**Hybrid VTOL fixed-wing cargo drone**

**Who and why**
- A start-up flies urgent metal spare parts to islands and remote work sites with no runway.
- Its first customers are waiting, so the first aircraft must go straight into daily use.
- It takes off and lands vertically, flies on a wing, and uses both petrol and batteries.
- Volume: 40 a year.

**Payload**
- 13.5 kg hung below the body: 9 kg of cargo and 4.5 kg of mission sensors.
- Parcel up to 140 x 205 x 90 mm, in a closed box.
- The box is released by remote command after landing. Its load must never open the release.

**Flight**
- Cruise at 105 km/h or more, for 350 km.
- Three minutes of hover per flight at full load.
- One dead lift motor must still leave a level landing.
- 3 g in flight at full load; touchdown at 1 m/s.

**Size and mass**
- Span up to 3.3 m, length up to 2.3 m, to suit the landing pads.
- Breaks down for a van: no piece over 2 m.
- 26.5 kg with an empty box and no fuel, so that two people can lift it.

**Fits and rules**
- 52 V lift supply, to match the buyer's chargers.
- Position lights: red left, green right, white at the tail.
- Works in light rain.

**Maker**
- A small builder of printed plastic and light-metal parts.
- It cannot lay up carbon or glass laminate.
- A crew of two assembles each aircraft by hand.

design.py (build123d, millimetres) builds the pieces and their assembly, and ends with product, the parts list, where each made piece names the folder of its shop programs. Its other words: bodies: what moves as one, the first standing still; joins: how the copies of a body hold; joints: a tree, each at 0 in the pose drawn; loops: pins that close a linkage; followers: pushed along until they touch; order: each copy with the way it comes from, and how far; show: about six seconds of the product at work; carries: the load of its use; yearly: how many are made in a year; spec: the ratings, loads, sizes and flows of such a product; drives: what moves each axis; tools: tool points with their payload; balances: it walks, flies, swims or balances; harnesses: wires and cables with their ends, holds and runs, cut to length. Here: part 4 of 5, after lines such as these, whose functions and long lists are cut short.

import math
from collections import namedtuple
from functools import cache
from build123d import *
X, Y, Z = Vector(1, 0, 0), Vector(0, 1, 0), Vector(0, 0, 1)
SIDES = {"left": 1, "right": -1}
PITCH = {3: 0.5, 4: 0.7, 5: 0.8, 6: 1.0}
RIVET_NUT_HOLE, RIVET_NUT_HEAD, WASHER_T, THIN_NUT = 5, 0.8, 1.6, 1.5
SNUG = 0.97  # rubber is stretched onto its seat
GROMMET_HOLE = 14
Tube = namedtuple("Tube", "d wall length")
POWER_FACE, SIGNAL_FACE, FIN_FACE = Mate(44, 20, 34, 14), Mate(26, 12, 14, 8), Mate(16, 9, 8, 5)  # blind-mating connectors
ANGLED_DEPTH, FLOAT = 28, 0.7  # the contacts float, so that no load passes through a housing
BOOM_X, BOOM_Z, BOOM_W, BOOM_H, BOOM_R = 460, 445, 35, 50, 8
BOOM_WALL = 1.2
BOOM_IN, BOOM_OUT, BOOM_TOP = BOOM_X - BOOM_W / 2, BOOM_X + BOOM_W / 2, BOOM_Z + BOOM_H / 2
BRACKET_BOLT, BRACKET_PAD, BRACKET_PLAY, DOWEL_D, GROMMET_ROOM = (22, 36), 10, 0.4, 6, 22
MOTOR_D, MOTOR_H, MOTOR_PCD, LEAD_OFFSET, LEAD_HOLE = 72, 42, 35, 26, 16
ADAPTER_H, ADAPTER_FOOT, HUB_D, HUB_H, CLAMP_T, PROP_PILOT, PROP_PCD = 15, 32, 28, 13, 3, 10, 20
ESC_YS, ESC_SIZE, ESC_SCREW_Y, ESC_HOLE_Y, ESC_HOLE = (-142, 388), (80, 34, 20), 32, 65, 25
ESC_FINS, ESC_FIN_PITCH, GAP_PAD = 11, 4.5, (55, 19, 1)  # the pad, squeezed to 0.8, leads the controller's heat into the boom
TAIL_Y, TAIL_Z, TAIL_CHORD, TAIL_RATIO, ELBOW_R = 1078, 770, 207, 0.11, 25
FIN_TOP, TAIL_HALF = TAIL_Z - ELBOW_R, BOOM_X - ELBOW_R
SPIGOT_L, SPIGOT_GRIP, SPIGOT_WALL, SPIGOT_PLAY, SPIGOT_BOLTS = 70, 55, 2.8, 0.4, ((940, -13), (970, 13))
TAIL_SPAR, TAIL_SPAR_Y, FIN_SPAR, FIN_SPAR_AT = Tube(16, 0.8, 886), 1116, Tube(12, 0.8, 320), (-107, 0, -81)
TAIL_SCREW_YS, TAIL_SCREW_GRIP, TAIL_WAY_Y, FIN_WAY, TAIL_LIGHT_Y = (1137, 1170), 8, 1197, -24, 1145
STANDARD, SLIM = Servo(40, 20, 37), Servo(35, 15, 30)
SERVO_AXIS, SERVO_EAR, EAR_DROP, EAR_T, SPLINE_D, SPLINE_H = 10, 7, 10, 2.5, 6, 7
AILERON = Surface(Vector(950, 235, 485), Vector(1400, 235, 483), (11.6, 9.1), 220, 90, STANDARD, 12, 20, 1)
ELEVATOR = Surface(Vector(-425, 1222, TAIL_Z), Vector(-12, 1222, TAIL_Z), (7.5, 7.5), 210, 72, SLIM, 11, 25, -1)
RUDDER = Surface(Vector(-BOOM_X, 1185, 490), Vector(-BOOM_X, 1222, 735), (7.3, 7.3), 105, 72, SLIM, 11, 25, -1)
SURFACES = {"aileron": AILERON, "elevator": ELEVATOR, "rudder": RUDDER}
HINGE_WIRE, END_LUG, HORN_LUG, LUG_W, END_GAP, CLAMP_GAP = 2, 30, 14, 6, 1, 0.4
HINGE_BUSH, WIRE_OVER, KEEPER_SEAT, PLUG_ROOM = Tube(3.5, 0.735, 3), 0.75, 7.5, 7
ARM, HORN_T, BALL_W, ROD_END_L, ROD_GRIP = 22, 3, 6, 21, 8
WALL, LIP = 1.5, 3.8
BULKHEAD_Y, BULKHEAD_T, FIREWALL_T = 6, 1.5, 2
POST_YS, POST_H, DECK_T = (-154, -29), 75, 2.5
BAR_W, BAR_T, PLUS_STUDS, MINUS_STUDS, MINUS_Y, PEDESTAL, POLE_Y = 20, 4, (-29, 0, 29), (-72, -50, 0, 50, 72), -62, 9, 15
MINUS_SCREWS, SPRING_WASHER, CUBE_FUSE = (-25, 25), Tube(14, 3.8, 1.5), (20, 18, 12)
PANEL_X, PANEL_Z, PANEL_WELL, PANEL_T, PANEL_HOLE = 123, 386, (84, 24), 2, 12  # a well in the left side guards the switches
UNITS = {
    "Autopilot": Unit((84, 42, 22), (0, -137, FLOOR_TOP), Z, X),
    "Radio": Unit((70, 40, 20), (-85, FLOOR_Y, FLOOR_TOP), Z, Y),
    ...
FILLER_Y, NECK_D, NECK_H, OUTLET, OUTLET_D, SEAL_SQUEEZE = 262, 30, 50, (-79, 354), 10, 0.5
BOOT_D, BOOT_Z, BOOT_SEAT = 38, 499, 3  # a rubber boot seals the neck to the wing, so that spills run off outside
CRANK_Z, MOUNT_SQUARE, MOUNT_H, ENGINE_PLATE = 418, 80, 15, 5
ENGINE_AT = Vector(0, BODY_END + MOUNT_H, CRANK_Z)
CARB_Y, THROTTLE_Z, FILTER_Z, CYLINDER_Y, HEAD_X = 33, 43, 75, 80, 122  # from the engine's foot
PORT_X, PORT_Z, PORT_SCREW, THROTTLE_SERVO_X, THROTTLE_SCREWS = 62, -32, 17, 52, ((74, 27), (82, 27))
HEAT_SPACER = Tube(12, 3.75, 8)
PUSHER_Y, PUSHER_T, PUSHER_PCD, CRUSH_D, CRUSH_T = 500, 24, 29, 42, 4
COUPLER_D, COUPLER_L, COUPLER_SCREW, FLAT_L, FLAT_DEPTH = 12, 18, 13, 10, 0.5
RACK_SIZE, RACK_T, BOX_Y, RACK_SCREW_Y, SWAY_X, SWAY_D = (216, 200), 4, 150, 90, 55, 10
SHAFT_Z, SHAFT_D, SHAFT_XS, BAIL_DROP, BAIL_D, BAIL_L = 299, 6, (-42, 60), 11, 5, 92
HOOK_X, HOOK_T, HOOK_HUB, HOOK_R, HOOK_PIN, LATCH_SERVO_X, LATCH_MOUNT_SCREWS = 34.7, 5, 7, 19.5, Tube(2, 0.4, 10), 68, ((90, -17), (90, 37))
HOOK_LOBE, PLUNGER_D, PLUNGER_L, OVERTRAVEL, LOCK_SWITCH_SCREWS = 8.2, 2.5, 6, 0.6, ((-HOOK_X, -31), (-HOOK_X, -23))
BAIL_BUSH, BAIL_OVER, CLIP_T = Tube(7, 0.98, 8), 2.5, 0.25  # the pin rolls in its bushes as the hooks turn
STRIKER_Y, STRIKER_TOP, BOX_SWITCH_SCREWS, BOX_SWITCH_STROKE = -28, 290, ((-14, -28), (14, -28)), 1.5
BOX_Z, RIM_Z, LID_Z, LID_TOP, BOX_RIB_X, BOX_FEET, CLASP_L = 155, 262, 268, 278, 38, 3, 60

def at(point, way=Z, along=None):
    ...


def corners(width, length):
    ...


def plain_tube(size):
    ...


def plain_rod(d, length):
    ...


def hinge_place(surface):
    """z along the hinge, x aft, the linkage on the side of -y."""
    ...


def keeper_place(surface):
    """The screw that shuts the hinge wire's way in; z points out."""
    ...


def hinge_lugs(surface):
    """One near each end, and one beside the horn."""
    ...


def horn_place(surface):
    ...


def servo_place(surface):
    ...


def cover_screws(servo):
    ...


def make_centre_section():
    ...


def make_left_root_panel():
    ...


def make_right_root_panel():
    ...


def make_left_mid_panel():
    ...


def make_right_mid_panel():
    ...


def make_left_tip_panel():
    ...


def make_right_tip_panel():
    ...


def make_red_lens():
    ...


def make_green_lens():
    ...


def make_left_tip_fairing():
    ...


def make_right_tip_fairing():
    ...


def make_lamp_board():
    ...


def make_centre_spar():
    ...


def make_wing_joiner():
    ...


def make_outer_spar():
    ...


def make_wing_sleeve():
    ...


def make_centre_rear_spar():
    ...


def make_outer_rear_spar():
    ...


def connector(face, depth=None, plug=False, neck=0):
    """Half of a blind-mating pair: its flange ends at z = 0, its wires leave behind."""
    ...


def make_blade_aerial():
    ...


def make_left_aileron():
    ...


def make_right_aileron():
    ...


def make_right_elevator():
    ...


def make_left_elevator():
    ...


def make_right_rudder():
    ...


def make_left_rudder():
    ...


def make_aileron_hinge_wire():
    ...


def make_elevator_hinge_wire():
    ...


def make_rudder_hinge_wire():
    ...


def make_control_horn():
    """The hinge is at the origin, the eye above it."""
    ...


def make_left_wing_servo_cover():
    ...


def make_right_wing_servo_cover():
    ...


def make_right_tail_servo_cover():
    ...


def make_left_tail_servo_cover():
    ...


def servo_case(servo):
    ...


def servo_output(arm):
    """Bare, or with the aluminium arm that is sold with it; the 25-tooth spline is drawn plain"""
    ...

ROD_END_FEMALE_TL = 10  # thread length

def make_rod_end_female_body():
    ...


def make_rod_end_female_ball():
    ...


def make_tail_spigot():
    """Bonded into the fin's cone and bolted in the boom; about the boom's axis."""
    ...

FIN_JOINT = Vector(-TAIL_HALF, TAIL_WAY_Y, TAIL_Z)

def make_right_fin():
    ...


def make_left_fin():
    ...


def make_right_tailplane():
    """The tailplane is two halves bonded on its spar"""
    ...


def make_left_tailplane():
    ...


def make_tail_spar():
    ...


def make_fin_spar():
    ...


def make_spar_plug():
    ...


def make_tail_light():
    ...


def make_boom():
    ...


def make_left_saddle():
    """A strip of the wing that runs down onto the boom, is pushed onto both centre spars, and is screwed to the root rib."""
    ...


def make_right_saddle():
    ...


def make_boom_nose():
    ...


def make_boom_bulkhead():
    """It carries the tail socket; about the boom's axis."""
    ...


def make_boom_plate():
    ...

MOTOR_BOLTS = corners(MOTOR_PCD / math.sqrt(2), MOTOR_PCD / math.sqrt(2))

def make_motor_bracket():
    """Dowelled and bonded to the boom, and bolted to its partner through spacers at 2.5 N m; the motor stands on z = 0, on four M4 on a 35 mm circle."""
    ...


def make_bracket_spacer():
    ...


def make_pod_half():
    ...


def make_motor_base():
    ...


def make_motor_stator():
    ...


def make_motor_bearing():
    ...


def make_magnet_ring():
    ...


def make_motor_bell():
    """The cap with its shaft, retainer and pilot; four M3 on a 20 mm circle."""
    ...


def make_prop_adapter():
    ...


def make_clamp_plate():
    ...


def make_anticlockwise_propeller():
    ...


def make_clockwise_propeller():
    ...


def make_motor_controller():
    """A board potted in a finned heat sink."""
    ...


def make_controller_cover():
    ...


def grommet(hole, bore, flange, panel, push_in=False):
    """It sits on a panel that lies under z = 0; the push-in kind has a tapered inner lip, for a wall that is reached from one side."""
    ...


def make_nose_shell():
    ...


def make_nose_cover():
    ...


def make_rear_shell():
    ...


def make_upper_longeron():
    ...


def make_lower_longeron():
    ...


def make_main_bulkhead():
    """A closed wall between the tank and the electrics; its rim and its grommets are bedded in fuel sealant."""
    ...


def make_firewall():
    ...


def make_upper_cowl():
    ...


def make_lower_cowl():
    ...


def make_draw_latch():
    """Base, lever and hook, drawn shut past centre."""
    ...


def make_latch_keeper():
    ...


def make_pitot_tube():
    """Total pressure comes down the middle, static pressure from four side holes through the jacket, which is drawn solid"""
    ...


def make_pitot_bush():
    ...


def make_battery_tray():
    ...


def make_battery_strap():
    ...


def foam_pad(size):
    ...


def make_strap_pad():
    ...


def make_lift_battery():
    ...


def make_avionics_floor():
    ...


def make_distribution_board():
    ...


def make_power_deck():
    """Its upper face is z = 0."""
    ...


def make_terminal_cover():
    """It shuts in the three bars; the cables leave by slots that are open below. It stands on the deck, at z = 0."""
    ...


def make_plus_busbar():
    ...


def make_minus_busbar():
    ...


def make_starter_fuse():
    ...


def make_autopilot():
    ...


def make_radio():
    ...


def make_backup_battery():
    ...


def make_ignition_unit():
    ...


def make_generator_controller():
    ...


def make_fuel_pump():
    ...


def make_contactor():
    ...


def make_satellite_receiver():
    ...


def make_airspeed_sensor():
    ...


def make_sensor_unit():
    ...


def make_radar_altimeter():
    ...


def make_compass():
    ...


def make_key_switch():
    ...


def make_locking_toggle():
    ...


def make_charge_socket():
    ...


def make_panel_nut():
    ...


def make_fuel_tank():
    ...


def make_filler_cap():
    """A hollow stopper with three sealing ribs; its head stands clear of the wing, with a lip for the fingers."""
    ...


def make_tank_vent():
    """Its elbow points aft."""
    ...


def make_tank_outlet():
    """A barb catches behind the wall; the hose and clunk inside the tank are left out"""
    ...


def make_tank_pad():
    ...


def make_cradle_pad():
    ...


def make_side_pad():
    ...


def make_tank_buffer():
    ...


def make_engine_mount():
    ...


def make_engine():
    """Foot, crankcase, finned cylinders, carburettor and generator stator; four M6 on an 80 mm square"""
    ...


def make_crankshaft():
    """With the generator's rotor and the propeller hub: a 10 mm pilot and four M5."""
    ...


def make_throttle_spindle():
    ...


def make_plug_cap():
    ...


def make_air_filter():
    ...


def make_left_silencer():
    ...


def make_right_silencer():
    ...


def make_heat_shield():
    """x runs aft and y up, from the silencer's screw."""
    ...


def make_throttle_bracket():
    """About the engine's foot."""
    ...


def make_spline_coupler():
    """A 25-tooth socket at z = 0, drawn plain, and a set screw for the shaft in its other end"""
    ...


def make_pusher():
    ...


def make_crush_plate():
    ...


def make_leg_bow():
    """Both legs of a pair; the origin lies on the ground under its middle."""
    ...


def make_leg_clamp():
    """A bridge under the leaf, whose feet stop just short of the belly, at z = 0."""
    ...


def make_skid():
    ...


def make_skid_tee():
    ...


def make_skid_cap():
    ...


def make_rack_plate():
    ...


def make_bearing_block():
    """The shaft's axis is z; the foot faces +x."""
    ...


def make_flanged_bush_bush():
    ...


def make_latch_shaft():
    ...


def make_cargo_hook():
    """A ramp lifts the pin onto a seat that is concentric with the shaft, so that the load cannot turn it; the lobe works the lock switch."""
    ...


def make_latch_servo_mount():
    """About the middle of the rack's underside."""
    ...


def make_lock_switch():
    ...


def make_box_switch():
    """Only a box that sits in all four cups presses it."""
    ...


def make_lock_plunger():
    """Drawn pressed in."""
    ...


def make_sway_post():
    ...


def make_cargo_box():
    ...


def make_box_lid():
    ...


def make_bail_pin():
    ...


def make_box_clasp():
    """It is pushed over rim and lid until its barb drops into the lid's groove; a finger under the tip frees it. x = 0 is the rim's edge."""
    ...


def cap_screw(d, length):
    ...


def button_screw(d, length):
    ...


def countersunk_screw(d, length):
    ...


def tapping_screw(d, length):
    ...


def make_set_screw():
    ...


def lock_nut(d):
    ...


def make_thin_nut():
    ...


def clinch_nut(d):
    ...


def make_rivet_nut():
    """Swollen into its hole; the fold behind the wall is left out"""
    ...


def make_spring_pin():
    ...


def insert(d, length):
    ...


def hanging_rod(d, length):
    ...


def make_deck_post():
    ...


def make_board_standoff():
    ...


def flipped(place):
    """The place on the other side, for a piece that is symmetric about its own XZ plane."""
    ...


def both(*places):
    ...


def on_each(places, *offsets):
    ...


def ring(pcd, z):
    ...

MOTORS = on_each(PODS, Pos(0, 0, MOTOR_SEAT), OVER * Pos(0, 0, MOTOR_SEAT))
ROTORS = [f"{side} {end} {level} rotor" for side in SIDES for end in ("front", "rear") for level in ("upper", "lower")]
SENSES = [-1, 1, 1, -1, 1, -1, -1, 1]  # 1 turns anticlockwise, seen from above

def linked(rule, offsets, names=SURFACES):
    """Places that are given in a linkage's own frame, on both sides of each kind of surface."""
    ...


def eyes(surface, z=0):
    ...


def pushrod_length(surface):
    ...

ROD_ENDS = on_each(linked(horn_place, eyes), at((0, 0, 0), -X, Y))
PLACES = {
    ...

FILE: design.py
    "Fin plug": both(at(FIN_JOINT, X, Y)),
    "Tailplane socket": both(at(FIN_JOINT, -X, Y)),
    "Tail spar": [at((-TAIL_SPAR.length / 2, TAIL_SPAR_Y, TAIL_Z), X)],
    "Tail light": [Pos(0, TAIL_LIGHT_Y, TAIL_Z)],
    "Tail insert": both(*[at((TAIL_HALF, y, TAIL_Z), X) for y in TAIL_SCREW_YS]),
    "Tail screw": both(*[at((TAIL_HALF + TAIL_SCREW_GRIP, y, TAIL_Z), X) for y in TAIL_SCREW_YS]),
    "Spigot screw": both(*[at((BOOM_OUT, y, BOOM_Z + z), X) for y, z in SPIGOT_BOLTS]),
    "Spigot nut": both(*[at((BOOM_IN, y, BOOM_Z + z), -X) for y, z in SPIGOT_BOLTS]),

    **{f"{name.title()} hinge wire": both(hinge_place(surface) * Pos(0, 0, -WIRE_OVER)) for name, surface in SURFACES.items()},
    "Wing servo": both(servo_place(AILERON)),
    "Tail servo": both(servo_place(ELEVATOR)) + both(servo_place(RUDDER)),
    "Wing servo arm": linked(servo_place, lambda s: [Rot(0, 0, -90)], ["aileron"]),
    "Tail servo arm": linked(servo_place, lambda s: [Rot(0, 0, -90)], ["elevator", "rudder"]),
    "Left wing servo cover": [servo_place(AILERON)],
    "Right wing servo cover": [flipped(servo_place(AILERON))],
    "Left tail servo cover": [flipped(servo_place(ELEVATOR)), flipped(servo_place(RUDDER))],
    "Right tail servo cover": [servo_place(ELEVATOR), servo_place(RUDDER)],
    "Cover screw": linked(servo_place, lambda s: [at((x, -s.cover, z), -Y) for x, z in cover_screws(s.servo)]),
    "Lug bush": linked(hinge_place, lambda s: [Pos(0, 0, z + LUG_W / 2 - HINGE_BUSH.length) for z in hinge_lugs(s)]),
    "Flap bush": linked(hinge_place, lambda s: [Pos(0, 0, z - LUG_W / 2 - 0.3 - HINGE_BUSH.length) for z in hinge_lugs(s)]),
    "Keeper screw": linked(keeper_place, lambda s: [Pos()]),
    "Control horn": linked(horn_place, lambda s: [at((0, 0, -(BALL_W + HORN_T) / 2), -Y, X)]),
    "Wing pushrod": linked(horn_place, lambda s: [at((ROD_GRIP - ROD_END_L, -ARM, 0), X)], ["aileron"]),
    "Tail pushrod": linked(horn_place, lambda s: [at((ROD_GRIP - ROD_END_L, -ARM, 0), X)], ["elevator", "rudder"]),
    "Pushrod nut": on_each(ROD_ENDS, Pos(0, 0, -ROD_END_L - THIN_NUT)),
    "Rod end": ROD_ENDS,
    "Rod end ball": ROD_ENDS,
    "Link screw": linked(horn_place, lambda s: eyes(s, BALL_W / 2)),
}


def copies(name, piece):
    return [place * piece for place in PLACES[name]]


if __name__ == "__main__":
    assembly = Compound(children=[
        Pos() * make_nose_shell(),  # Nose shell-1
        Pos() * make_nose_cover(),  # Nose cover-1
        Pos() * make_rear_shell(),  # Rear shell-1
        Pos() * make_upper_cowl(),  # Upper cowl-1
        Pos() * make_lower_cowl(),  # Lower cowl-1
        *copies("Upper longeron", make_upper_longeron()),  # Upper longeron
        *copies("Lower longeron", make_lower_longeron()),  # Lower longeron
        *copies("Main bulkhead", make_main_bulkhead()),  # Main bulkhead
        *copies("Firewall", make_firewall()),  # Firewall
        *copies("Frame screw", cap_screw(4, 12)),  # Frame screw
        *copies("Nose insert", insert(4, 8)),  # Nose insert
        *copies("Silencer insert", insert(4, 8)),  # Silencer insert
        *copies("Draw latch", make_draw_latch()),  # Draw latch
        *copies("Latch keeper", make_latch_keeper()),  # Latch keeper
        *copies("Latch screw", tapping_screw(2.2, 6.5)),  # Latch screw
        *copies("Pitot bush", make_pitot_bush()),  # Pitot bush
        *copies("Pitot tube", make_pitot_tube()),  # Pitot tube
        *copies("Cowl screw", cap_screw(4, 8)),  # Cowl screw
        *copies("Cowl nut", clinch_nut(4)),  # Cowl nut
        *copies("Firewall grommet", grommet(GROMMET_HOLE, 10, 18, FIREWALL_T)),  # Firewall grommet
        *copies("Bulkhead grommet", grommet(GROMMET_HOLE, 10, 18, BULKHEAD_T)),  # Bulkhead grommet
        *copies("Belly grommet", grommet(GROMMET_HOLE, 10, 18, WALL, True)),  # Belly grommet
        *copies("Arming switch", make_key_switch()),  # Arming switch
        *copies("Ignition switch", make_locking_toggle()),  # Ignition switch
        *copies("Master switch", make_locking_toggle()),  # Master switch
        *copies("Charge socket", make_charge_socket()),  # Charge socket
        *copies("Panel nut", make_panel_nut()),  # Panel nut
        *copies("Battery tray", make_battery_tray()),  # Battery tray
        *copies("Lift battery", make_lift_battery()),  # Lift battery
        *copies("Battery strap", make_battery_strap()),  # Battery strap
        *copies("Strap pad", make_strap_pad()),  # Strap pad
        *copies("Strap screw", cap_screw(4, 10)),  # Strap screw
        *copies("Avionics floor", make_avionics_floor()),  # Avionics floor
        *copies("Board standoff", make_board_standoff()),  # Board standoff
        *copies("Distribution board", make_distribution_board()),  # Distribution board
        *copies("Board screw", cap_screw(3, 6)),  # Board screw
        *copies("Autopilot", make_autopilot()),  # Autopilot
        *copies("Radio", make_radio()),  # Radio
        *copies("Backup battery", make_backup_battery()),  # Backup battery
        *copies("Contactor", make_contactor()),  # Contactor
        *copies("Satellite receiver", make_satellite_receiver()),  # Satellite receiver
        *copies("Airspeed sensor", make_airspeed_sensor()),  # Airspeed sensor
        *copies("Sensor unit", make_sensor_unit()),  # Sensor unit
        *copies("Radar altimeter", make_radar_altimeter()),  # Radar altimeter
        *copies("Floor screw", cap_screw(3, 6)),  # Floor screw
        *copies("Floor nut", clinch_nut(3)),  # Floor nut
        *copies("Sensor screw", tapping_screw(2.9, 9.5)),  # Sensor screw
        *copies("Deck post", make_deck_post()),  # Deck post
        *copies("Power deck", make_power_deck()),  # Power deck
        *copies("Deck screw", cap_screw(4, 10)),  # Deck screw
        *copies("Deck unit screw", tapping_screw(2.9, 9.5)),  # Deck unit screw
        *copies("Plus busbar", make_plus_busbar()),  # Plus busbar
        *copies("Busbar nut", clinch_nut(6)),  # Busbar nut
        *copies("Minus busbar", make_minus_busbar()),  # Minus busbar
        *copies("Terminal screw", button_screw(6, 12)),  # Terminal screw
        *copies("Minus nut", clinch_nut(6)),  # Minus nut
        *copies("Busbar screw", tapping_screw(2.9, 9.5)),  # Busbar screw
        *copies("Terminal washer", plain_tube(SPRING_WASHER)),  # Terminal washer
        *copies("Starter fuse", make_starter_fuse()),  # Starter fuse
        *copies("Fuse screw", button_screw(6, 25)),  # Fuse screw
        *copies("Terminal cover", make_terminal_cover()),  # Terminal cover
        *copies("Hood screw", tapping_screw(2.9, 9.5)),  # Hood screw
        *copies("Fuel tank", make_fuel_tank()),  # Fuel tank
        *copies("Filler cap", make_filler_cap()),  # Filler cap
        *copies("Filler boot", grommet(BOOT_D, NECK_D * SNUG, BOOT_D + 6, BOOT_SEAT)),  # Filler boot
        *copies("Tank outlet", make_tank_outlet()),  # Tank outlet

        *copies("Tank vent", make_tank_vent()),  # Tank vent
        *copies("Tank pad", make_tank_pad()),  # Tank pad
        *copies("Cradle pad", make_cradle_pad()),  # Cradle pad
        *copies("Side pad", make_side_pad()),  # Side pad
        *copies("Tank buffer", make_tank_buffer()),  # Tank buffer
        *copies("Engine mount", make_engine_mount()),  # Engine mount
        *copies("Firewall nut", lock_nut(6)),  # Firewall nut
        *copies("Engine nut", lock_nut(6)),  # Engine nut
        *copies("Engine", make_engine()),  # Engine
        *copies("Crankshaft", make_crankshaft()),  # Crankshaft
        *copies("Throttle spindle", make_throttle_spindle()),  # Throttle spindle
        *copies("Plug cap", make_plug_cap()),  # Plug cap
        *copies("Air filter", make_air_filter()),  # Air filter
        Pos() * make_left_silencer(),  # Left silencer-1
        Pos() * make_right_silencer(),  # Right silencer-1
        *copies("Header screw", cap_screw(5, 12)),  # Header screw
        *copies("Heat shield", make_heat_shield()),  # Heat shield
        *copies("Ceramic spacer", plain_tube(HEAT_SPACER)),  # Ceramic spacer
        *copies("Silencer screw", button_screw(4, 20)),  # Silencer screw
        *copies("Ignition unit", make_ignition_unit()),  # Ignition unit
        *copies("Generator controller", make_generator_controller()),  # Generator controller
        *copies("Fuel pump", make_fuel_pump()),  # Fuel pump
        *copies("Firewall screw", cap_screw(3, 8)),  # Firewall screw
        *copies("Firewall clinch nut", clinch_nut(3)),  # Firewall clinch nut
        *copies("Throttle bracket", make_throttle_bracket()),  # Throttle bracket
        *copies("Throttle screw", cap_screw(3, 8)),  # Throttle screw
        *copies("Throttle servo", servo_case(SLIM)),  # Throttle servo
        *copies("Throttle servo output", servo_output(False)),  # Throttle servo output
        *copies("Ear screw", tapping_screw(2.9, 9.5)),  # Ear screw
        *copies("Spline coupler", make_spline_coupler()),  # Spline coupler
        *copies("Set screw", make_set_screw()),  # Set screw
        *copies("Pusher", make_pusher()),  # Pusher
        *copies("Crush plate", make_crush_plate()),  # Crush plate
        *copies("Pusher screw", cap_screw(5, 40)),  # Pusher screw
        *copies("Leg bow", make_leg_bow()),  # Leg bow
        *copies("Leg clamp", make_leg_clamp()),  # Leg clamp
        *copies("Leg bolt", button_screw(5, 25)),  # Leg bolt
        *copies("Skid", make_skid()),  # Skid
        *copies("Skid tee", make_skid_tee()),  # Skid tee
        *copies("Skid cap", make_skid_cap()),  # Skid cap
        *copies("Tee screw", button_screw(4, 20)),  # Tee screw
        *copies("Tee nut", lock_nut(4)),  # Tee nut
        *copies("Rack plate", make_rack_plate()),  # Rack plate
        *copies("Rack screw", button_screw(4, 12)),  # Rack screw
        *copies("Bearing block", make_bearing_block()),  # Bearing block
        *copies("Latch bush", make_flanged_bush_bush()),  # Latch bush
        *copies("Latch shaft", make_latch_shaft()),  # Latch shaft
        *copies("Cargo hook", make_cargo_hook()),  # Cargo hook
        *copies("Hook pin", make_spring_pin()),  # Hook pin
        *copies("Sway post", make_sway_post()),  # Sway post
        *copies("Sway pad", hanging_rod(SWAY_D, 3)),  # Sway pad
        *copies("Plate screw", countersunk_screw(3, 10)),  # Plate screw
        *copies("Latch servo mount", make_latch_servo_mount()),  # Latch servo mount
        *copies("Latch servo", servo_case(STANDARD)),  # Latch servo
        *copies("Latch servo output", servo_output(False)),  # Latch servo output
        *copies("Lock switch", make_lock_switch()),  # Lock switch
        *copies("Lock plunger", make_lock_plunger()),  # Lock plunger
        *copies("Box switch", make_box_switch()),  # Box switch
        *copies("Box plunger", make_lock_plunger()),  # Box plunger
        *copies("Mount screw", cap_screw(3, 6)),  # Mount screw
        *copies("Cargo box", make_cargo_box()),  # Cargo box
        *copies("Box lid", make_box_lid()),  # Box lid
        *copies("Bail pin", make_bail_pin()),  # Bail pin
        *copies("Bail bush", plain_tube(BAIL_BUSH)),  # Bail bush
        *copies("Bail clip", plain_tube(Tube(10, 2.5, CLIP_T))),  # Bail clip
        *copies("Box clasp", make_box_clasp()),  # Box clasp
        Pos() * make_centre_section(),  # Centre section-1
        Pos() * make_left_root_panel(),  # Left root panel-1
        Pos() * make_right_root_panel(),  # Right root panel-1
        Pos() * make_left_mid_panel(),  # Left mid panel-1
        Pos() * make_right_mid_panel(),  # Right mid panel-1
        Pos() * make_left_tip_panel(),  # Left tip panel-1
        Pos() * make_right_tip_panel(),  # Right tip panel-1
        Pos() * make_left_tip_fairing(),  # Left tip fairing-1
        Pos() * make_right_tip_fairing(),  # Right tip fairing-1
        Pos() * make_red_lens(),  # Red lens-1
        Pos() * make_green_lens(),  # Green lens-1
        *copies("Centre spar", make_centre_spar()),  # Centre spar
        *copies("Centre rear spar", make_centre_rear_spar()),  # Centre rear spar
        *copies("Wing sleeve", make_wing_sleeve()),  # Wing sleeve
        *copies("Wing washer", plain_tube(Tube(12, 2.8, WASHER_T))),  # Wing washer
        *copies("Wing bolt", cap_screw(6, 30)),  # Wing bolt
        *copies("Wing joiner", make_wing_joiner()),  # Wing joiner
        *copies("Joiner screw", button_screw(4, 40)),  # Joiner screw
        *copies("Wing lock screw", button_screw(4, 40)),  # Wing lock screw
        *copies("Outer spar", make_outer_spar()),  # Outer spar
        *copies("Outer rear spar", make_outer_rear_spar()),  # Outer rear spar
        *copies("Power socket", connector(POWER_FACE)),  # Power socket
        *copies("Signal socket", connector(SIGNAL_FACE)),  # Signal socket
        *copies("Wing plug", connector(SIGNAL_FACE, plug=True, neck=BOOM_W)),  # Wing plug
        *copies("Blade aerial", make_blade_aerial()),  # Blade aerial
        *copies("Aerial screw", tapping_screw(2.9, 9.5)),  # Aerial screw
        *copies("Red lamp board", make_lamp_board()),  # Red lamp board
        *copies("Green lamp board", make_lamp_board()),  # Green lamp board
        *copies("Lamp screw", tapping_screw(2.2, 6.5)),  # Lamp screw
        *copies("Compass", make_compass()),  # Compass
        *copies("Compass screw", tapping_screw(2.9, 9.5)),  # Compass screw
        *copies("Boom", make_boom()),  # Boom
        Pos() * make_left_saddle(),  # Left saddle-1
        Pos() * make_right_saddle(),  # Right saddle-1
        *copies("Boom nose", make_boom_nose()),  # Boom nose
        *copies("Boom plate", make_boom_plate()),  # Boom plate
        *copies("Boom bulkhead", make_boom_bulkhead()),  # Boom bulkhead
        *copies("Tail socket", connector(SIGNAL_FACE)),  # Tail socket
        *copies("Bulkhead screw", button_screw(4, 45)),  # Bulkhead screw
        *copies("Bulkhead nut", lock_nut(4)),  # Bulkhead nut
        *copies("Saddle insert", insert(5, 9)),  # Saddle insert
        *copies("Saddle screw", button_screw(5, 10)),  # Saddle screw
        *copies("Saddle dowel", plain_rod(DOWEL_D, 12)),  # Saddle dowel
        *copies("Root insert", insert(5, 9)),  # Root insert
        *copies("Root washer", plain_tube(Tube(10, 2.35, 1))),  # Root washer
        *copies("Root screw", cap_screw(5, 30)),  # Root screw
        *copies("Power plug", connector(POWER_FACE, ANGLED_DEPTH, True)),  # Power plug
        *copies("Boom plug", connector(SIGNAL_FACE, ANGLED_DEPTH, True)),  # Boom plug
        *copies("Motor bracket", make_motor_bracket()),  # Motor bracket
        *copies("Bracket screw", cap_screw(4, 55)),  # Bracket screw
        *copies("Bracket spacer", make_bracket_spacer()),  # Bracket spacer
        *copies("Bracket dowel", plain_rod(DOWEL_D, 8)),  # Bracket dowel
        *copies("Motor base", make_motor_base()),  # Motor base
        *copies("Motor stator", make_motor_stator()),  # Motor stator
        *copies("Motor bearing", make_motor_bearing()),  # Motor bearing
        *copies("Motor bell", make_motor_bell()),  # Motor bell
        *copies("Magnet ring", make_magnet_ring()),  # Magnet ring
        *copies("Motor screw", countersunk_screw(4, 12)),  # Motor screw
        *copies("Prop adapter", make_prop_adapter()),  # Prop adapter
        *copies("Anticlockwise propeller", make_anticlockwise_propeller()),  # Anticlockwise propeller
        *copies("Clockwise propeller", make_clockwise_propeller()),  # Clockwise propeller
        *copies("Clamp plate", make_clamp_plate()),  # Clamp plate
        *copies("Prop screw", cap_screw(3, 40)),  # Prop screw
        *copies("Pod half", make_pod_half()),  # Pod half
        *copies("Pod nut", make_rivet_nut()),  # Pod nut
        *copies("Pod screw", cap_screw(3, 12)),  # Pod screw
        *copies("Pod grommet", grommet(LEAD_HOLE, 12, 21, BOOM_WALL, True)),  # Pod grommet
        *copies("Controller nut", make_rivet_nut()),  # Controller nut
        *copies("Motor controller", make_motor_controller()),  # Motor controller
        *copies("Gap pad", foam_pad(GAP_PAD)),  # Gap pad
        *copies("Controller cover", make_controller_cover()),  # Controller cover
        *copies("Controller screw", cap_screw(3, 30)),  # Controller screw
        *copies("Boom grommet", grommet(ESC_HOLE, 21, 30, BOOM_WALL, True)),  # Boom grommet
        Pos() * make_left_fin(),  # Left fin-1
        Pos() * make_right_fin(),  # Right fin-1
        Pos() * make_left_tailplane(),  # Left tailplane-1
        Pos() * make_right_tailplane(),  # Right tailplane-1
        *copies("Fin spar", make_fin_spar()),  # Fin spar
        *copies("Spar plug", make_spar_plug()),  # Spar plug
        *copies("Tail spigot", make_tail_spigot()),  # Tail spigot
        *copies("Tail plug", connector(SIGNAL_FACE, plug=True)),  # Tail plug
        *copies("Fin plug", connector(FIN_FACE, plug=True)),  # Fin plug
        *copies("Tailplane socket", connector(FIN_FACE)),  # Tailplane socket
        *copies("Tail spar", make_tail_spar()),  # Tail spar
        *copies("Tail light", make_tail_light()),  # Tail light
        *copies("Tail insert", insert(4, 8)),  # Tail insert
        *copies("Tail screw", cap_screw(4, 16)),  # Tail screw
        *copies("Spigot screw", button_screw(4, 45)),  # Spigot screw
        *copies("Spigot nut", lock_nut(4)),  # Spigot nut
        Pos() * make_left_aileron(),  # Left aileron-1
        Pos() * make_right_aileron(),  # Right aileron-1
        Pos() * make_left_elevator(),  # Left elevator-1
        Pos() * make_right_elevator(),  # Right elevator-1
        Pos() * make_left_rudder(),  # Left rudder-1
        Pos() * make_right_rudder(),  # Right rudder-1
        *copies("Aileron hinge wire", make_aileron_hinge_wire()),  # Aileron hinge wire
        *copies("Elevator hinge wire", make_elevator_hinge_wire()),  # Elevator hinge wire
        *copies("Rudder hinge wire", make_rudder_hinge_wire()),  # Rudder hinge wire
        *copies("Wing servo", servo_case(STANDARD)),  # Wing servo
        *copies("Wing servo arm", servo_output(True)),  # Wing servo arm
        *copies("Tail servo", servo_case(SLIM)),  # Tail servo
        *copies("Tail servo arm", servo_output(True)),  # Tail servo arm
        *copies("Left wing servo cover", make_left_wing_servo_cover()),  # Left wing servo cover
        *copies("Right wing servo cover", make_right_wing_servo_cover()),  # Right wing servo cover
        *copies("Left tail servo cover", make_left_tail_servo_cover()),  # Left tail servo cover
        *copies("Right tail servo cover", make_right_tail_servo_cover()),  # Right tail servo cover
        *copies("Cover screw", tapping_screw(2.2, 9.5)),  # Cover screw
        *copies("Lug bush", plain_tube(HINGE_BUSH)),  # Lug bush
        *copies("Flap bush", plain_tube(HINGE_BUSH)),  # Flap bush
        *copies("Keeper screw", tapping_screw(2.9, 6.5)),  # Keeper screw
        *copies("Control horn", make_control_horn()),  # Control horn
        *copies("Wing pushrod", hanging_rod(3, pushrod_length(AILERON))),  # Wing pushrod
        *copies("Tail pushrod", hanging_rod(3, pushrod_length(ELEVATOR))),  # Tail pushrod
        *copies("Pushrod nut", make_thin_nut()),  # Pushrod nut
        *copies("Rod end", make_rod_end_female_body()),  # Rod end
        *copies("Rod end ball", make_rod_end_female_ball()),  # Rod end ball
        *copies("Link screw", button_screw(3, 10)),  # Link screw
    ])


# Pieces

ALLOY, STRONG, SHEET, STAINLESS = "aluminium 6061-T6", "aluminium 7075-T6", "aluminium 5052-H32", "stainless steel 304"
BLUE, BLACK, BLACK_PAINT, BLACK_ANODISED = "#2f62a6 paint", "#17181b plastic", "#17181b paint", "#1c1d20 anodised"
LIFT_MOTOR = "brushless outrunner motor 6213, 185 KV, 52 V, 2.7 kW peak, sealed ball bearings"
ENGINE = "two-stroke flat twin engine 70 cc 4.5 kW with carburettor, crank sensor and brushless starter motor-generator 52 V, 0.06 N m/A, 7 N m peak"
STANDARD_SERVO = "sealed servo 40 x 20, 24 V, 3.2 N m, metal gears 250:1, magnetic sensor, 3-pin socket"
SLIM_SERVO = "sealed servo 35 x 15, 24 V, 2.4 N m, metal gears 250:1, magnetic sensor, 3-pin socket"
LOCK_SWITCH = "sealed subminiature microswitch on a foot, sprung plunger, 3 A"
BOX_SWITCH = "sealed subminiature microswitch on a flange, sprung plunger, 3 A"
ROD_END, DRAW_LATCH = "female rod end M3, right-hand, bore 3, 2.4 kN", "miniature draw latch 55 x 9 with keeper"


def made(folder, material, finish="aluminium", **more):
    return {"folder": folder, "material": material, "finish": finish, **more}


def bought(name, grams, finish, material=None, **more):
    return {"bought": name, "grams": grams, "finish": finish, **({"material": material} if material else {}), **more}


def thread(d, start, way, length, male=False, pitch=None):
    return {"male": male, "d": d, "pitch": pitch or PITCH[d], "from": list(start), "to": list(Vector(start) + way * length)}


RIVET_NUT = bought("blind rivet nut M3, flat head, sheet 0.5-2, steel", 0.9, "zinc steel", "zinc steel", threads=[thread(3, (0, 0, -4.5), -Z, 3.7)])
ARM_THREAD = [thread(3, (ARM, 0, SPLINE_H), -Z, HORN_T)]
PANEL_THREAD = [thread(PANEL_HOLE, (0, 0, 0), -Z, 16, male=True, pitch=0.75)]
PLAIN_BUSH = bought("plain bush 2 x 3.5 x 3, plastic", 0.03, "dark grey plastic", "filled pa6 with solid lubricant")
ENGINE_THREADS = [thread(5, (x, CYLINDER_Y + y, PORT_Z), Z, 11) for x, y in corners(2 * PORT_X, 2 * PORT_SCREW)] + [
    thread(3, (x, ENGINE_PLATE, z), -Y, ENGINE_PLATE) for x, z in THROTTLE_SCREWS]

PIECES = {
    "Nose shell": made("nose_shell", "PA12", BLUE),
    "Nose cover": made("nose_cover", "PA12", BLUE),
    "Rear shell": made("rear_shell", "PA12", BLUE),
    "Upper cowl": made("upper_cowl", "PA12", BLUE),
    "Lower cowl": made("lower_cowl", "PA12", BLUE),
    "Upper longeron": made("upper_longeron", ALLOY),
    "Lower longeron": made("lower_longeron", ALLOY),
    "Main bulkhead": made("main_bulkhead", ALLOY),
    "Firewall": made("firewall", ALLOY),
    "Frame screw": {"bought": "ISO4762 M4x12"},
    "Nose insert": {"bought": "INSERT M4x8"},
    "Silencer insert": {"bought": "INSERT M4x8"},
    "Draw latch": bought(DRAW_LATCH, 7, "stainless steel", STAINLESS),
    "Latch keeper": bought(DRAW_LATCH, 2, "stainless steel", STAINLESS),
    "Latch screw": {"bought": "TAPPING 2.2x6.5"},
    "Pitot bush": made("pitot_bush", ALLOY, BLACK_ANODISED),
    "Pitot tube": bought("pitot-static probe 5 x 210 with two 3.5 mm barbs", 22, "stainless steel", STAINLESS),
    "Cowl screw": {"bought": "ISO4762 M4x8"},
    "Cowl nut": {"bought": "CLINCH M4"},
    "Firewall grommet": bought("rubber grommet 14 x 10, 2 mm panel", 1, "black rubber", "rubber NBR"),
    "Bulkhead grommet": bought("rubber grommet 14 x 10, 1.5 mm panel", 1, "black rubber", "rubber NBR"),
    "Belly grommet": bought("push-in rubber grommet 14 x 10, 1.5 mm panel", 1, "black rubber", "rubber NBR"),
    "Arming switch": bought("sealed key switch M12, two poles in parallel, 28 V 2 A", 16, "chrome", threads=PANEL_THREAD),
    "Ignition switch": bought("sealed toggle switch M12, pull to unlock, red, 28 V 4 A", 9, "red plastic", threads=PANEL_THREAD),
    "Master switch": bought("sealed toggle switch M12, pull to unlock, black, 28 V 4 A", 9, BLACK, threads=PANEL_THREAD),
    "Charge socket": bought("sealed DC panel socket 5.5 x 2.1, M12, 30 V 5 A", 6, BLACK, threads=PANEL_THREAD),
    "Panel nut": bought("panel nut M12 x 0.75, 14 across flats", 1.2, "chrome", "brass C360", threads=[thread(PANEL_HOLE, (0, 0, 0), Z, 2.5, pitch=0.75)]),
    "Battery tray": made("battery_tray", SHEET),
    "Lift battery": bought("lithium polymer battery pack 14S 51.8 V 10 Ah 25 C in a hard case, with fuse, balancing protection board, thermistor, data port and SB175 socket", 3250, "dark grey plastic"),
    "Battery strap": made("battery_strap", SHEET),
    "Strap pad": made("strap_pad", "foam", "dark grey foam"),
    "Strap screw": {"bought": "ISO4762 M4x10"},
    "Avionics floor": made("avionics_floor", SHEET),
    "Board standoff": {"bought": "STANDOFF M3x8"},
    "Distribution board": made("distribution_board", "FR4", "green plastic"),
    "Board screw": {"bought": "ISO4762 M3x6"},
    "Autopilot": bought("autopilot 5 V 3 W with two supply inputs, duplicate inertial sensors and barometer", 90, "orange plastic"),
    "Radio": bought("telemetry radio 900 MHz 5 V 4 W with two aerial ports", 70, "aluminium"),
    "Backup battery": bought("lithium battery pack 6S 22.2 V 1.3 Ah in a hard case, with protection board and thermistor", 200, "dark grey plastic"),
    "Contactor": bought("contactor 60 V 300 A, 500 A for a minute, with precharge and a current and voltage monitor, coil 24 V 3 W", 130, BLACK, threads=[thread(6, (0, y, UNITS["Contactor"].size[2]), -Z, 10) for y in (-POLE_Y, POLE_Y)]),
    "Satellite receiver": bought("satellite receiver with helical aerial 5 V 0.6 W", 35, "white plastic"),
    "Airspeed sensor": bought("differential pressure airspeed sensor with two ports 5 V 0.1 W", 10, BLACK),
    "Sensor unit": bought("downward camera 5 V 2 W", 45, BLACK),
    "Radar altimeter": bought("radar altimeter 24 GHz 5 V 2 W", 60, "light grey plastic"),
    "Floor screw": {"bought": "ISO4762 M3x6"},
    "Floor nut": {"bought": "CLINCH M3"},
    "Sensor screw": {"bought": "TAPPING 2.9x9.5"},
    "Deck post": bought("hexagon standoff M4 x 75, male-female, aluminium", 8, "aluminium", ALLOY, threads=[thread(4, (0, 0, 0), -Z, 8, male=True), thread(4, (0, 0, POST_H), -Z, 10)]),
    "Power deck": made("power_deck", "PA12", BLACK),
    "Deck screw": {"bought": "ISO4762 M4x10"},
    "Deck unit screw": {"bought": "TAPPING 2.9x9.5"},
    "Plus busbar": made("plus_busbar", ALLOY, "tin"),
    "Busbar nut": {"bought": "CLINCH M6"},
    "Minus busbar": made("minus_busbar", ALLOY, "tin"),
    "Terminal screw": {"bought": "ISO7380 M6x12"},
    "Minus nut": {"bought": "CLINCH M6"},
    "Busbar screw": {"bought": "TAPPING 2.9x9.5"},
    "Terminal washer": bought("conical spring washer DIN 6796 M6, drawn flat", 1.4, "zinc steel", "spring steel"),
    "Starter fuse": bought("bolt-on cube fuse 80 V 35 A, slow, with insulating bush for M6", 14, "light grey plastic", "ceramic"),
    "Fuse screw": {"bought": "ISO7380 M6x25"},
    "Terminal cover": made("terminal_cover", "PA12", BLACK),
    "Hood screw": {"bought": "TAPPING 2.9x9.5"},
    "Fuel tank": made("fuel_tank", "HDPE", "white plastic"),
    "Filler cap": bought("push-in fuel stopper for a 26 mm neck", 14, "black rubber", "rubber NBR"),
    "Filler boot": bought("filler neck grommet 38 x 29, 3 mm panel", 6, "black rubber", "rubber NBR"),
    "Tank outlet": bought("push-in tank outlet with barb, hose clip, clunk and strainer", 12, "black rubber", "rubber NBR"),
    "Tank vent": bought("push-in tank vent elbow with roll-over ball, barb and hose clip", 5, "black rubber", "rubber NBR"),
    "Tank pad": made("tank_pad", "foam", "dark grey foam"),
    "Cradle pad": made("cradle_pad", "foam", "dark grey foam"),
    "Side pad": made("side_pad", "foam", "dark grey foam"),
    "Tank buffer": made("tank_buffer", "foam", "dark grey foam"),
    "Engine mount": bought("rubber buffer mount 20 x 15 M6, two studs 18 mm", 21, "black rubber", threads=[thread(6, (0, 0, z), way, 18, male=True) for z, way in ((0, -Z), (MOUNT_H, Z))]),
    "Firewall nut": {"bought": "ISO7040 M6"},
    "Engine nut": {"bought": "ISO7040 M6"},
    "Engine": bought(ENGINE, 1380, "aluminium", "aluminium A356", threads=ENGINE_THREADS),
    "Crankshaft": bought(ENGINE, 590, "steel", "steel C45", threads=[thread(5, place.position, -Z, 14) for place in ring(PUSHER_PCD, PUSHER_Y - ENGINE_AT.Y)]),
    "Throttle spindle": bought(ENGINE, 12, "brass", "brass C360"),
    "Plug cap": bought("screened spark plug cap", 12, "#a03828 rubber", "silicone"),
    "Air filter": bought("foam air filter, 24 mm neck", 10, "#1f8fd0 plastic", "foam"),
    "Left silencer": bought("canister silencer with PTFE-coupled header, left", 170, "chrome"),
    "Right silencer": bought("canister silencer with PTFE-coupled header, right", 170, "chrome"),
    "Header screw": {"bought": "ISO4762 M5x12"},
    "Heat shield": made("heat_shield", SHEET),
    "Ceramic spacer": bought("steatite spacer 12 x 4.5 x 8", 2, "white plastic", "ceramic"),
    "Silencer screw": {"bought": "ISO7380 M4x20"},
    "Ignition unit": bought("twin electronic ignition 7.4 V 6 W", 120, "aluminium"),
    "Generator controller": bought("starter-generator controller 52 V, 120 A phase peak, charges at 8 A, with 24 V 250 W output and 6S charger", 170, BLACK_ANODISED),
    "Fuel pump": bought("fuel pump with filter 24 V 5 W", 60, BLACK),
    "Firewall screw": {"bought": "ISO4762 M3x8"},
    "Firewall clinch nut": {"bought": "CLINCH M3"},
    "Throttle bracket": made("throttle_bracket", SHEET),
    "Throttle screw": {"bought": "ISO4762 M3x8"},
    "Throttle servo": bought(SLIM_SERVO + ", bare spline", 38, BLACK),
    "Throttle servo output": bought(SLIM_SERVO + ", bare spline", 2, "steel", "steel C45"),
    "Ear screw": {"bought": "TAPPING 2.9x9.5"},
    "Spline coupler": bought("servo coupler, 25-tooth spline to 6 mm shaft", 4, "aluminium", ALLOY, threads=[thread(3, (COUPLER_D / 2, 0, COUPLER_SCREW), -X, 3)]),
    "Set screw": {"bought": "ISO4026 M3x3"},
    "Pusher": bought("laminated beech pusher propeller 21.5 x 18, balanced, drilled for four M5", 145, "#b4603a wood", "beech"),
    "Crush plate": made("crush_plate", ALLOY),
    "Pusher screw": {"bought": "ISO4762 M5x40"},
    "Leg bow": made("leg_bow", STRONG, BLACK_PAINT),
    "Leg clamp": made("leg_clamp", STRONG, BLACK_ANODISED),
    "Leg bolt": {"bought": "ISO7380 M5x25"},
    "Skid": made("skid", STRONG, BLACK_PAINT),
    "Skid tee": made("skid_tee", "PA12", BLACK),
    "Skid cap": bought("rubber cap over tube dia. 16", 7, "black rubber", "rubber NBR"),
    "Tee screw": {"bought": "ISO7380 M4x20"},
    "Tee nut": {"bought": "ISO10511 M4"},
    "Rack plate": made("rack_plate", ALLOY, BLACK_ANODISED),
    "Rack screw": {"bought": "ISO7380 M4x12"},
    "Bearing block": made("bearing_block", ALLOY),
    "Latch bush": bought("flanged plain bush 6 x 8 x 8, flange 12, plastic", 0.35, "dark grey plastic", "filled pa6 with solid lubricant"),
    "Latch shaft": made("latch_shaft", STAINLESS, "stainless steel"),
    "Cargo hook": made("cargo_hook", STAINLESS, "stainless steel"),
    "Hook pin": bought("slotted spring pin ISO 8752 2 x 10, heavy duty, 2.82 kN", 0.15, "oiled spring steel", "spring steel", flexible=True),
    "Sway post": made("sway_post", ALLOY),
    "Sway pad": {"bought": "FOOT 10x3"},
    "Plate screw": {"bought": "ISO10642 M3x10"},
    "Latch servo mount": made("latch_servo_mount", "PA12", BLACK),
    "Latch servo": bought(STANDARD_SERVO + ", bare spline", 63, BLACK),
    "Latch servo output": bought(STANDARD_SERVO + ", bare spline", 2, "steel", "steel C45"),
    "Lock switch": bought(LOCK_SWITCH, 4, BLACK),
    "Lock plunger": bought(LOCK_SWITCH, 0.1, "red plastic"),
    "Box switch": bought(BOX_SWITCH, 5, BLACK),
    "Box plunger": bought(BOX_SWITCH, 0.1, "red plastic"),
    "Mount screw": {"bought": "ISO4762 M3x6"},
    "Cargo box": made("cargo_box", "PA12", BLACK),
    "Box lid": made("box_lid", "PA12", "#26292e plastic"),
    "Bail pin": made("bail_pin", "stainless steel 17-4 PH H1025", "stainless steel"),
    "Bail bush": bought("plain bush 5 x 7 x 8, bronze with PTFE lining", 1.2, "bronze", "phosphor bronze"),
    "Bail clip": bought("push-on retaining clip for a 5 mm shaft", 0.1, "stainless steel", "stainless spring steel 301", flexible=True),
    "Box clasp": made("box_clasp", "PA12", "#3a3f47 plastic"),
    "Centre section": made("centre_section", "PA12", BLUE),
    "Left root panel": made("left_root_panel", "PA12", BLUE),
    "Right root panel": made("right_root_panel", "PA12", BLUE),
    "Left mid panel": made("left_mid_panel", "PA12", BLUE),
    "Right mid panel": made("right_mid_panel", "PA12", BLUE),
    "Left tip panel": made("left_tip_panel", "PA12", BLUE),
    "Right tip panel": made("right_tip_panel", "PA12", BLUE),
    "Left tip fairing": made("left_tip_fairing", "PA12", BLUE),
    "Right tip fairing": made("right_tip_fairing", "PA12", BLUE),
    "Red lens": made("red_lens", "resin", "#d8382c plastic"),
    "Green lens": made("green_lens", "resin", "#2fd69a plastic"),
    "Centre spar": made("centre_spar", STRONG),
    "Centre rear spar": made("centre_rear_spar", STRONG),
    "Wing sleeve": made("wing_sleeve", ALLOY),
    "Wing washer": {"bought": "ISO7089 M6"},
    "Wing bolt": {"bought": "ISO4762 M6x30"},
    "Wing joiner": made("wing_joiner", STRONG),
    "Joiner screw": {"bought": "ISO7380 M4x40"},
    "Wing lock screw": {"bought": "ISO7380 M4x40"},
    "Outer spar": made("outer_spar", STRONG),
    "Outer rear spar": made("outer_rear_spar", STRONG),
    "Power socket": bought("blind-mating power socket, 2 floating 10 mm poles, 180 A, 300 A for a minute", 38, "yellow plastic"),
    "Signal socket": bought("blind-mating socket, 16 floating poles 5 A and one coaxial", 5, BLACK),
    "Wing plug": bought("blind-mating plug with long nose, 16 poles 5 A and one coaxial", 14, BLACK),
    "Blade aerial": bought("blade aerial 900 MHz with coaxial lead", 45, "light grey plastic"),
    "Aerial screw": {"bought": "TAPPING 2.9x9.5"},
    "Red lamp board": made("red_lamp_board", "FR4", "white plastic"),
    "Green lamp board": made("green_lamp_board", "FR4", "white plastic"),
    "Lamp screw": {"bought": "TAPPING 2.2x6.5"},
    "Compass": bought("remote compass 5 V 0.1 W", 5, BLACK),
    "Compass screw": {"bought": "TAPPING 2.9x9.5", "finish": "stainless steel"},
    "Boom": made("boom", ALLOY, BLUE),
    "Left saddle": made("left_saddle", "PA12", BLUE),
    "Right saddle": made("right_saddle", "PA12", BLUE),
    "Boom nose": made("boom_nose", "PA12", BLACK),
    "Boom plate": made("boom_plate", SHEET),
    "Boom bulkhead": made("boom_bulkhead", "PA12", BLACK),
    "Tail socket": bought("blind-mating socket, 8 floating poles 5 A", 5, BLACK),
    "Bulkhead screw": {"bought": "ISO7380 M4x45"},
    "Bulkhead nut": {"bought": "ISO10511 M4"},
    "Saddle insert": {"bought": "INSERT M5x9"},
    "Saddle screw": {"bought": "ISO7380 M5x10"},
    "Saddle dowel": {"bought": "ISO2338 6x12"},
    "Root insert": {"bought": "INSERT M5x9"},
    "Root washer": {"bought": "ISO7089 M5"},
    "Root screw": {"bought": "ISO4762 M5x30"},
    "Power plug": bought("blind-mating power plug, angled, 2 poles of 10 mm, 180 A, 300 A for a minute, bussed contacts", 42, "yellow plastic"),
    "Boom plug": bought("blind-mating plug, angled, 16 poles 5 A", 8, BLACK),
    "Motor bracket": made("motor_bracket", ALLOY, BLACK_ANODISED),
    "Bracket screw": {"bought": "ISO4762 M4x55"},
    "Bracket spacer": made("bracket_spacer", ALLOY),
    "Bracket dowel": {"bought": "ISO2338 6x8"},
    "Motor base": bought(LIFT_MOTOR, 60, BLACK_ANODISED, STRONG, threads=[thread(4, (x, y, 0), Z, 7) for x, y in MOTOR_BOLTS]),
    "Motor stator": bought(LIFT_MOTOR, 150, "copper", "copper"),
    "Motor bearing": bought(LIFT_MOTOR, 5, "steel", "bearing steel 100Cr6"),
    "Motor bell": bought(LIFT_MOTOR, 60, "aluminium", STRONG, threads=[thread(3, place.position, -Z, 9) for place in ring(PROP_PCD, MOTOR_H)]),
    "Magnet ring": bought(LIFT_MOTOR, 80, "blackened steel", "steel C45"),
    "Motor screw": {"bought": "ISO10642 M4x12"},
    "Prop adapter": made("prop_adapter", ALLOY),
    "Anticlockwise propeller": bought("carbon propeller 19.5 x 9, anticlockwise", 42, BLACK),
    "Clockwise propeller": bought("carbon propeller 19.5 x 9, clockwise", 42, BLACK),
    "Clamp plate": made("clamp_plate", ALLOY),
    "Prop screw": {"bought": "ISO4762 M3x40"},
    "Pod half": made("pod_half", "PA12", BLACK),
    "Pod nut": RIVET_NUT,
    "Pod screw": {"bought": "ISO4762 M3x12"},
    "Pod grommet": bought("push-in rubber grommet 16 x 12, 1.2 mm panel", 1.2, "black rubber", "rubber EPDM"),
    "Controller nut": RIVET_NUT,
    "Motor controller": bought("brushless motor controller 14S 80 A, fused, with 4 mm bullet sockets", 95, BLACK_ANODISED, ALLOY),
    "Gap pad": bought("self-adhesive thermal gap pad 55 x 19 x 1, 6 W/mK", 3, "light grey rubber", "silicone"),
    "Controller cover": made("controller_cover", "PA12", BLACK),
    "Controller screw": {"bought": "ISO4762 M3x30"},
    "Boom grommet": bought("push-in rubber grommet 25 x 21, 1.2 mm panel", 2, "black rubber", "rubber EPDM"),
    "Left fin": made("left_fin", "PA12", BLUE),
    "Right fin": made("right_fin", "PA12", BLUE),
    "Left tailplane": made("left_tailplane", "PA12", BLUE),
    "Right tailplane": made("right_tailplane", "PA12", BLUE),
    "Fin spar": made("fin_spar", STRONG),
    "Spar plug": bought("rubber plug for tube 12 x 0.8", 1.5, "black rubber", "rubber EPDM"),
    "Tail spigot": made("tail_spigot", "PA12", BLACK),
    "Tail plug": bought("blind-mating plug, 8 poles 5 A", 5, BLACK),
    "Fin plug": bought("blind-mating plug, 5 poles 3 A", 1.5, BLACK),
    "Tailplane socket": bought("blind-mating socket, 5 floating poles 3 A", 1.5, BLACK),
    "Tail spar": made("tail_spar", STRONG),
    "Tail light": bought("white position light, two lenses, 7.4 V 1 W", 6, "white plastic"),
    "Tail insert": {"bought": "INSERT M4x8"},
    "Tail screw": {"bought": "ISO4762 M4x16"},
    "Spigot screw": {"bought": "ISO7380 M4x45"},
    "Spigot nut": {"bought": "ISO10511 M4"},
    "Left aileron": made("left_aileron", "PA12", BLUE),
    "Right aileron": made("right_aileron", "PA12", BLUE),
    "Left elevator": made("left_elevator", "PA12", BLUE),
    "Right elevator": made("right_elevator", "PA12", BLUE),
    "Left rudder": made("left_rudder", "PA12", BLUE),
    "Right rudder": made("right_rudder", "PA12", BLUE),
    "Aileron hinge wire": made("aileron_hinge_wire", STAINLESS, "stainless steel"),
    "Elevator hinge wire": made("elevator_hinge_wire", STAINLESS, "stainless steel"),
    "Rudder hinge wire": made("rudder_hinge_wire", STAINLESS, "stainless steel"),
    "Wing servo": bought(STANDARD_SERVO + ", with arm", 63, BLACK),
    "Wing servo arm": bought(STANDARD_SERVO + ", with arm", 4, BLACK_ANODISED, ALLOY, threads=ARM_THREAD),
    "Tail servo": bought(SLIM_SERVO + ", with arm", 38, BLACK),
    "Tail servo arm": bought(SLIM_SERVO + ", with arm", 4, BLACK_ANODISED, ALLOY, threads=ARM_THREAD),
    "Left wing servo cover": made("left_wing_servo_cover", "PA12", BLUE),
    "Right wing servo cover": made("right_wing_servo_cover", "PA12", BLUE),
    "Left tail servo cover": made("left_tail_servo_cover", "PA12", BLUE),
    "Right tail servo cover": made("right_tail_servo_cover", "PA12", BLUE),
    "Cover screw": {"bought": "TAPPING 2.2x9.5"},
    "Lug bush": PLAIN_BUSH,
    "Flap bush": PLAIN_BUSH,
    "Keeper screw": {"bought": "TAPPING 2.9x6.5"},
    "Control horn": made("control_horn", ALLOY, BLACK_ANODISED),
    "Wing pushrod": {"bought": f"ROD M3x{pushrod_length(AILERON)}"},
    "Tail pushrod": {"bought": f"ROD M3x{pushrod_length(ELEVATOR)}"},
    "Pushrod nut": {"bought": "ISO4035 M3"},
    "Rod end": bought(ROD_END, 4.5, "zinc steel", "zinc steel", threads=[thread(3, (0, 0, -ROD_END_L), Z, ROD_END_FEMALE_TL)]),
    "Rod end ball": bought(ROD_END, 1.5, "chrome", "bearing steel"),
    "Link screw": {"bought": "ISO7380 M3x10"},
}


def every(*names):
    return [f"{name}-{k + 1}" for name in names for k in range(len(PLACES.get(name, [None])))]


def share(k, of, *names):
    """The k-th of equal shares of each piece's copies."""
    return [copy for name in names for copy in every(name)[k * len(every(name)) // of:(k + 1) * len(every(name)) // of]]


def place_of(copy):
    name, _, number = copy.rpartition("-")
    return PLACES[name][int(number) - 1]


# Bodies, joints and drives

def hinge(name, point, axis, on="airframe", **more):
    return {"name": name, "type": "hinge", "on": on, "moves": name, "at": list(point), "axis": list(axis), **more}


def propeller_of(k):
    return f"{'Anticlockwise' if SENSES[k] > 0 else 'Clockwise'} propeller-{SENSES[:k + 1].count(SENSES[k])}"


Control = namedtuple("Control", "name surface flap host wire servo arm cover rod axis out aft")


def control(k):
    """The copies and directions of one of the six control surfaces."""
    kind, side = list(SURFACES)[k // 2], list(SIDES)[k % 2]
    surface, family, number = SURFACES[kind], "Tail" if k > 1 else "Wing", k - 1 if k > 1 else k + 1
    horn = Plane(PLACES["Control horn"][k])
    wire = f"{kind.title()} hinge wire-{k % 2 + 1}"
    return Control(f"{side} {kind}", surface, f"{side.title()} {kind}-1", f"{side.title()} {('tip panel', 'tailplane', 'fin')[k // 2]}-1", wire,
                   f"{family} servo-{number}", f"{family} servo arm-{number}", f"{side.title()} {family.lower()} servo cover-{max(k // 2, 1)}",
                   f"{family} pushrod-{number}", Plane(place_of(wire)).z_dir, horn.z_dir, horn.x_dir)


CONTROLS = [control(k) for k in range(6)]
BOX_DROP, THROTTLE_TRAVEL, LATCH_TRAVEL = BOX_Z - BOX_FEET, 80, 90
BODIES = {
    "airframe": [],
    "pusher": every("Crankshaft", "Pusher", "Crush plate", "Pusher screw"),
    "throttle": ["Throttle spindle-1", "Throttle servo output-1", "Spline coupler-1", "Set screw-1"],
    "cargo latch": every("Latch shaft", "Cargo hook", "Hook pin", "Latch servo output") + ["Spline coupler-2", "Set screw-2"],
    "cargo": every("Cargo box", "Box lid", "Bail pin", "Bail bush", "Bail clip", "Box clasp"),
    "lock switch": ["Lock plunger-1"],
    "box switch": ["Box plunger-1"],
}
JOINTS = [
    hinge("pusher", ENGINE_AT + Y * CYLINDER_Y, -Y),
    hinge("throttle", ENGINE_AT + (0, CARB_Y, THROTTLE_Z), X, range=[0, THROTTLE_TRAVEL]),
    hinge("cargo latch", (0, BOX_Y, SHAFT_Z), X, range=[0, LATCH_TRAVEL]),
    {"name": "cargo", "type": "slide", "on": "airframe", "moves": "cargo", "at": [0, BOX_Y, LID_TOP], "axis": list(-Z), "range": [0, BOX_DROP],
     "after": {"cargo latch": LATCH_TRAVEL}, "comes_out": True, "holds_by": ["Cargo hook-1", "Bail pin-1"]},
    {"name": "lock switch", "type": "slide", "on": "airframe", "moves": "lock switch", "at": list(place_of("Lock plunger-1").position), "axis": list(Y),
     "range": [-OVERTRAVEL, HOOK_LOBE - HOOK_HUB + 0.2]},
    {"name": "box switch", "type": "slide", "on": "airframe", "moves": "box switch", "at": list(place_of("Box plunger-1").position), "axis": list(-Z),
     "range": [-OVERTRAVEL, BOX_SWITCH_STROKE]},
]
DRIVES = [
    {"joint": "pusher", "by": ["Engine-1", "Crankshaft-1"], "rated": 5.7, "peak": 6.5, "speed": 45000},
    {"joint": "throttle", "by": ["Throttle servo-1", "Throttle servo output-1"], "rated": 0.8, "peak": 2.4, "speed": 400},
    {"joint": "cargo latch", "by": ["Latch servo-1", "Latch servo output-1"], "rated": 1.1, "peak": 3.2, "speed": 400},
]
LOOPS = []
for k, name in enumerate(ROTORS):
    BODIES[name] = share(k, 8, "Motor bell", "Magnet ring", "Prop adapter", "Clamp plate", "Prop screw") + [propeller_of(k)]
    JOINTS.append(hinge(name, (MOTORS[k] * Pos(0, 0, MOTOR_H / 2)).position, Z * SENSES[k]))
    DRIVES.append({"joint": name, "by": share(k, 8, "Motor stator", "Magnet ring"), "rated": 2, "peak": 3.2, "speed": 48000})
for k, c in enumerate(CONTROLS):
    front_eye, rear_eye = (place.position for place in PLACES["Rod end"][2 * k:2 * k + 2])
    stall = 3.2 if c.surface.servo is STANDARD else 2.4
    BODIES[c.name] = [c.flap, f"Control horn-{k + 1}", *share(k, 6, "Flap bush"), *share(2 * k + 1, 12, "Rod end ball", "Link screw")]
    BODIES[f"{c.name} servo"] = [c.arm, *share(2 * k, 12, "Rod end ball", "Link screw")]
    BODIES[f"{c.name} pushrod"] = [c.rod, *share(k, 6, "Rod end", "Pushrod nut")]
    JOINTS += [hinge(c.name, PLACES["Control horn"][k].position, c.axis, range=[-c.surface.travel, c.surface.travel]),
               hinge(f"{c.name} servo", place_of(c.arm).position, c.axis),
               hinge(f"{c.name} pushrod", rear_eye, c.axis, on=c.name)]
    LOOPS.append({"between": [f"{c.name} pushrod", f"{c.name} servo"], "at": list(front_eye), "axis": list(c.axis)})
    DRIVES.append({"joint": c.name, "by": [c.servo, c.arm], "rated": round(stall / 3, 1), "peak": stall, "speed": 400})


# Joins

def joined(how, host, *others):
    return [[other, host, how] for other in others]
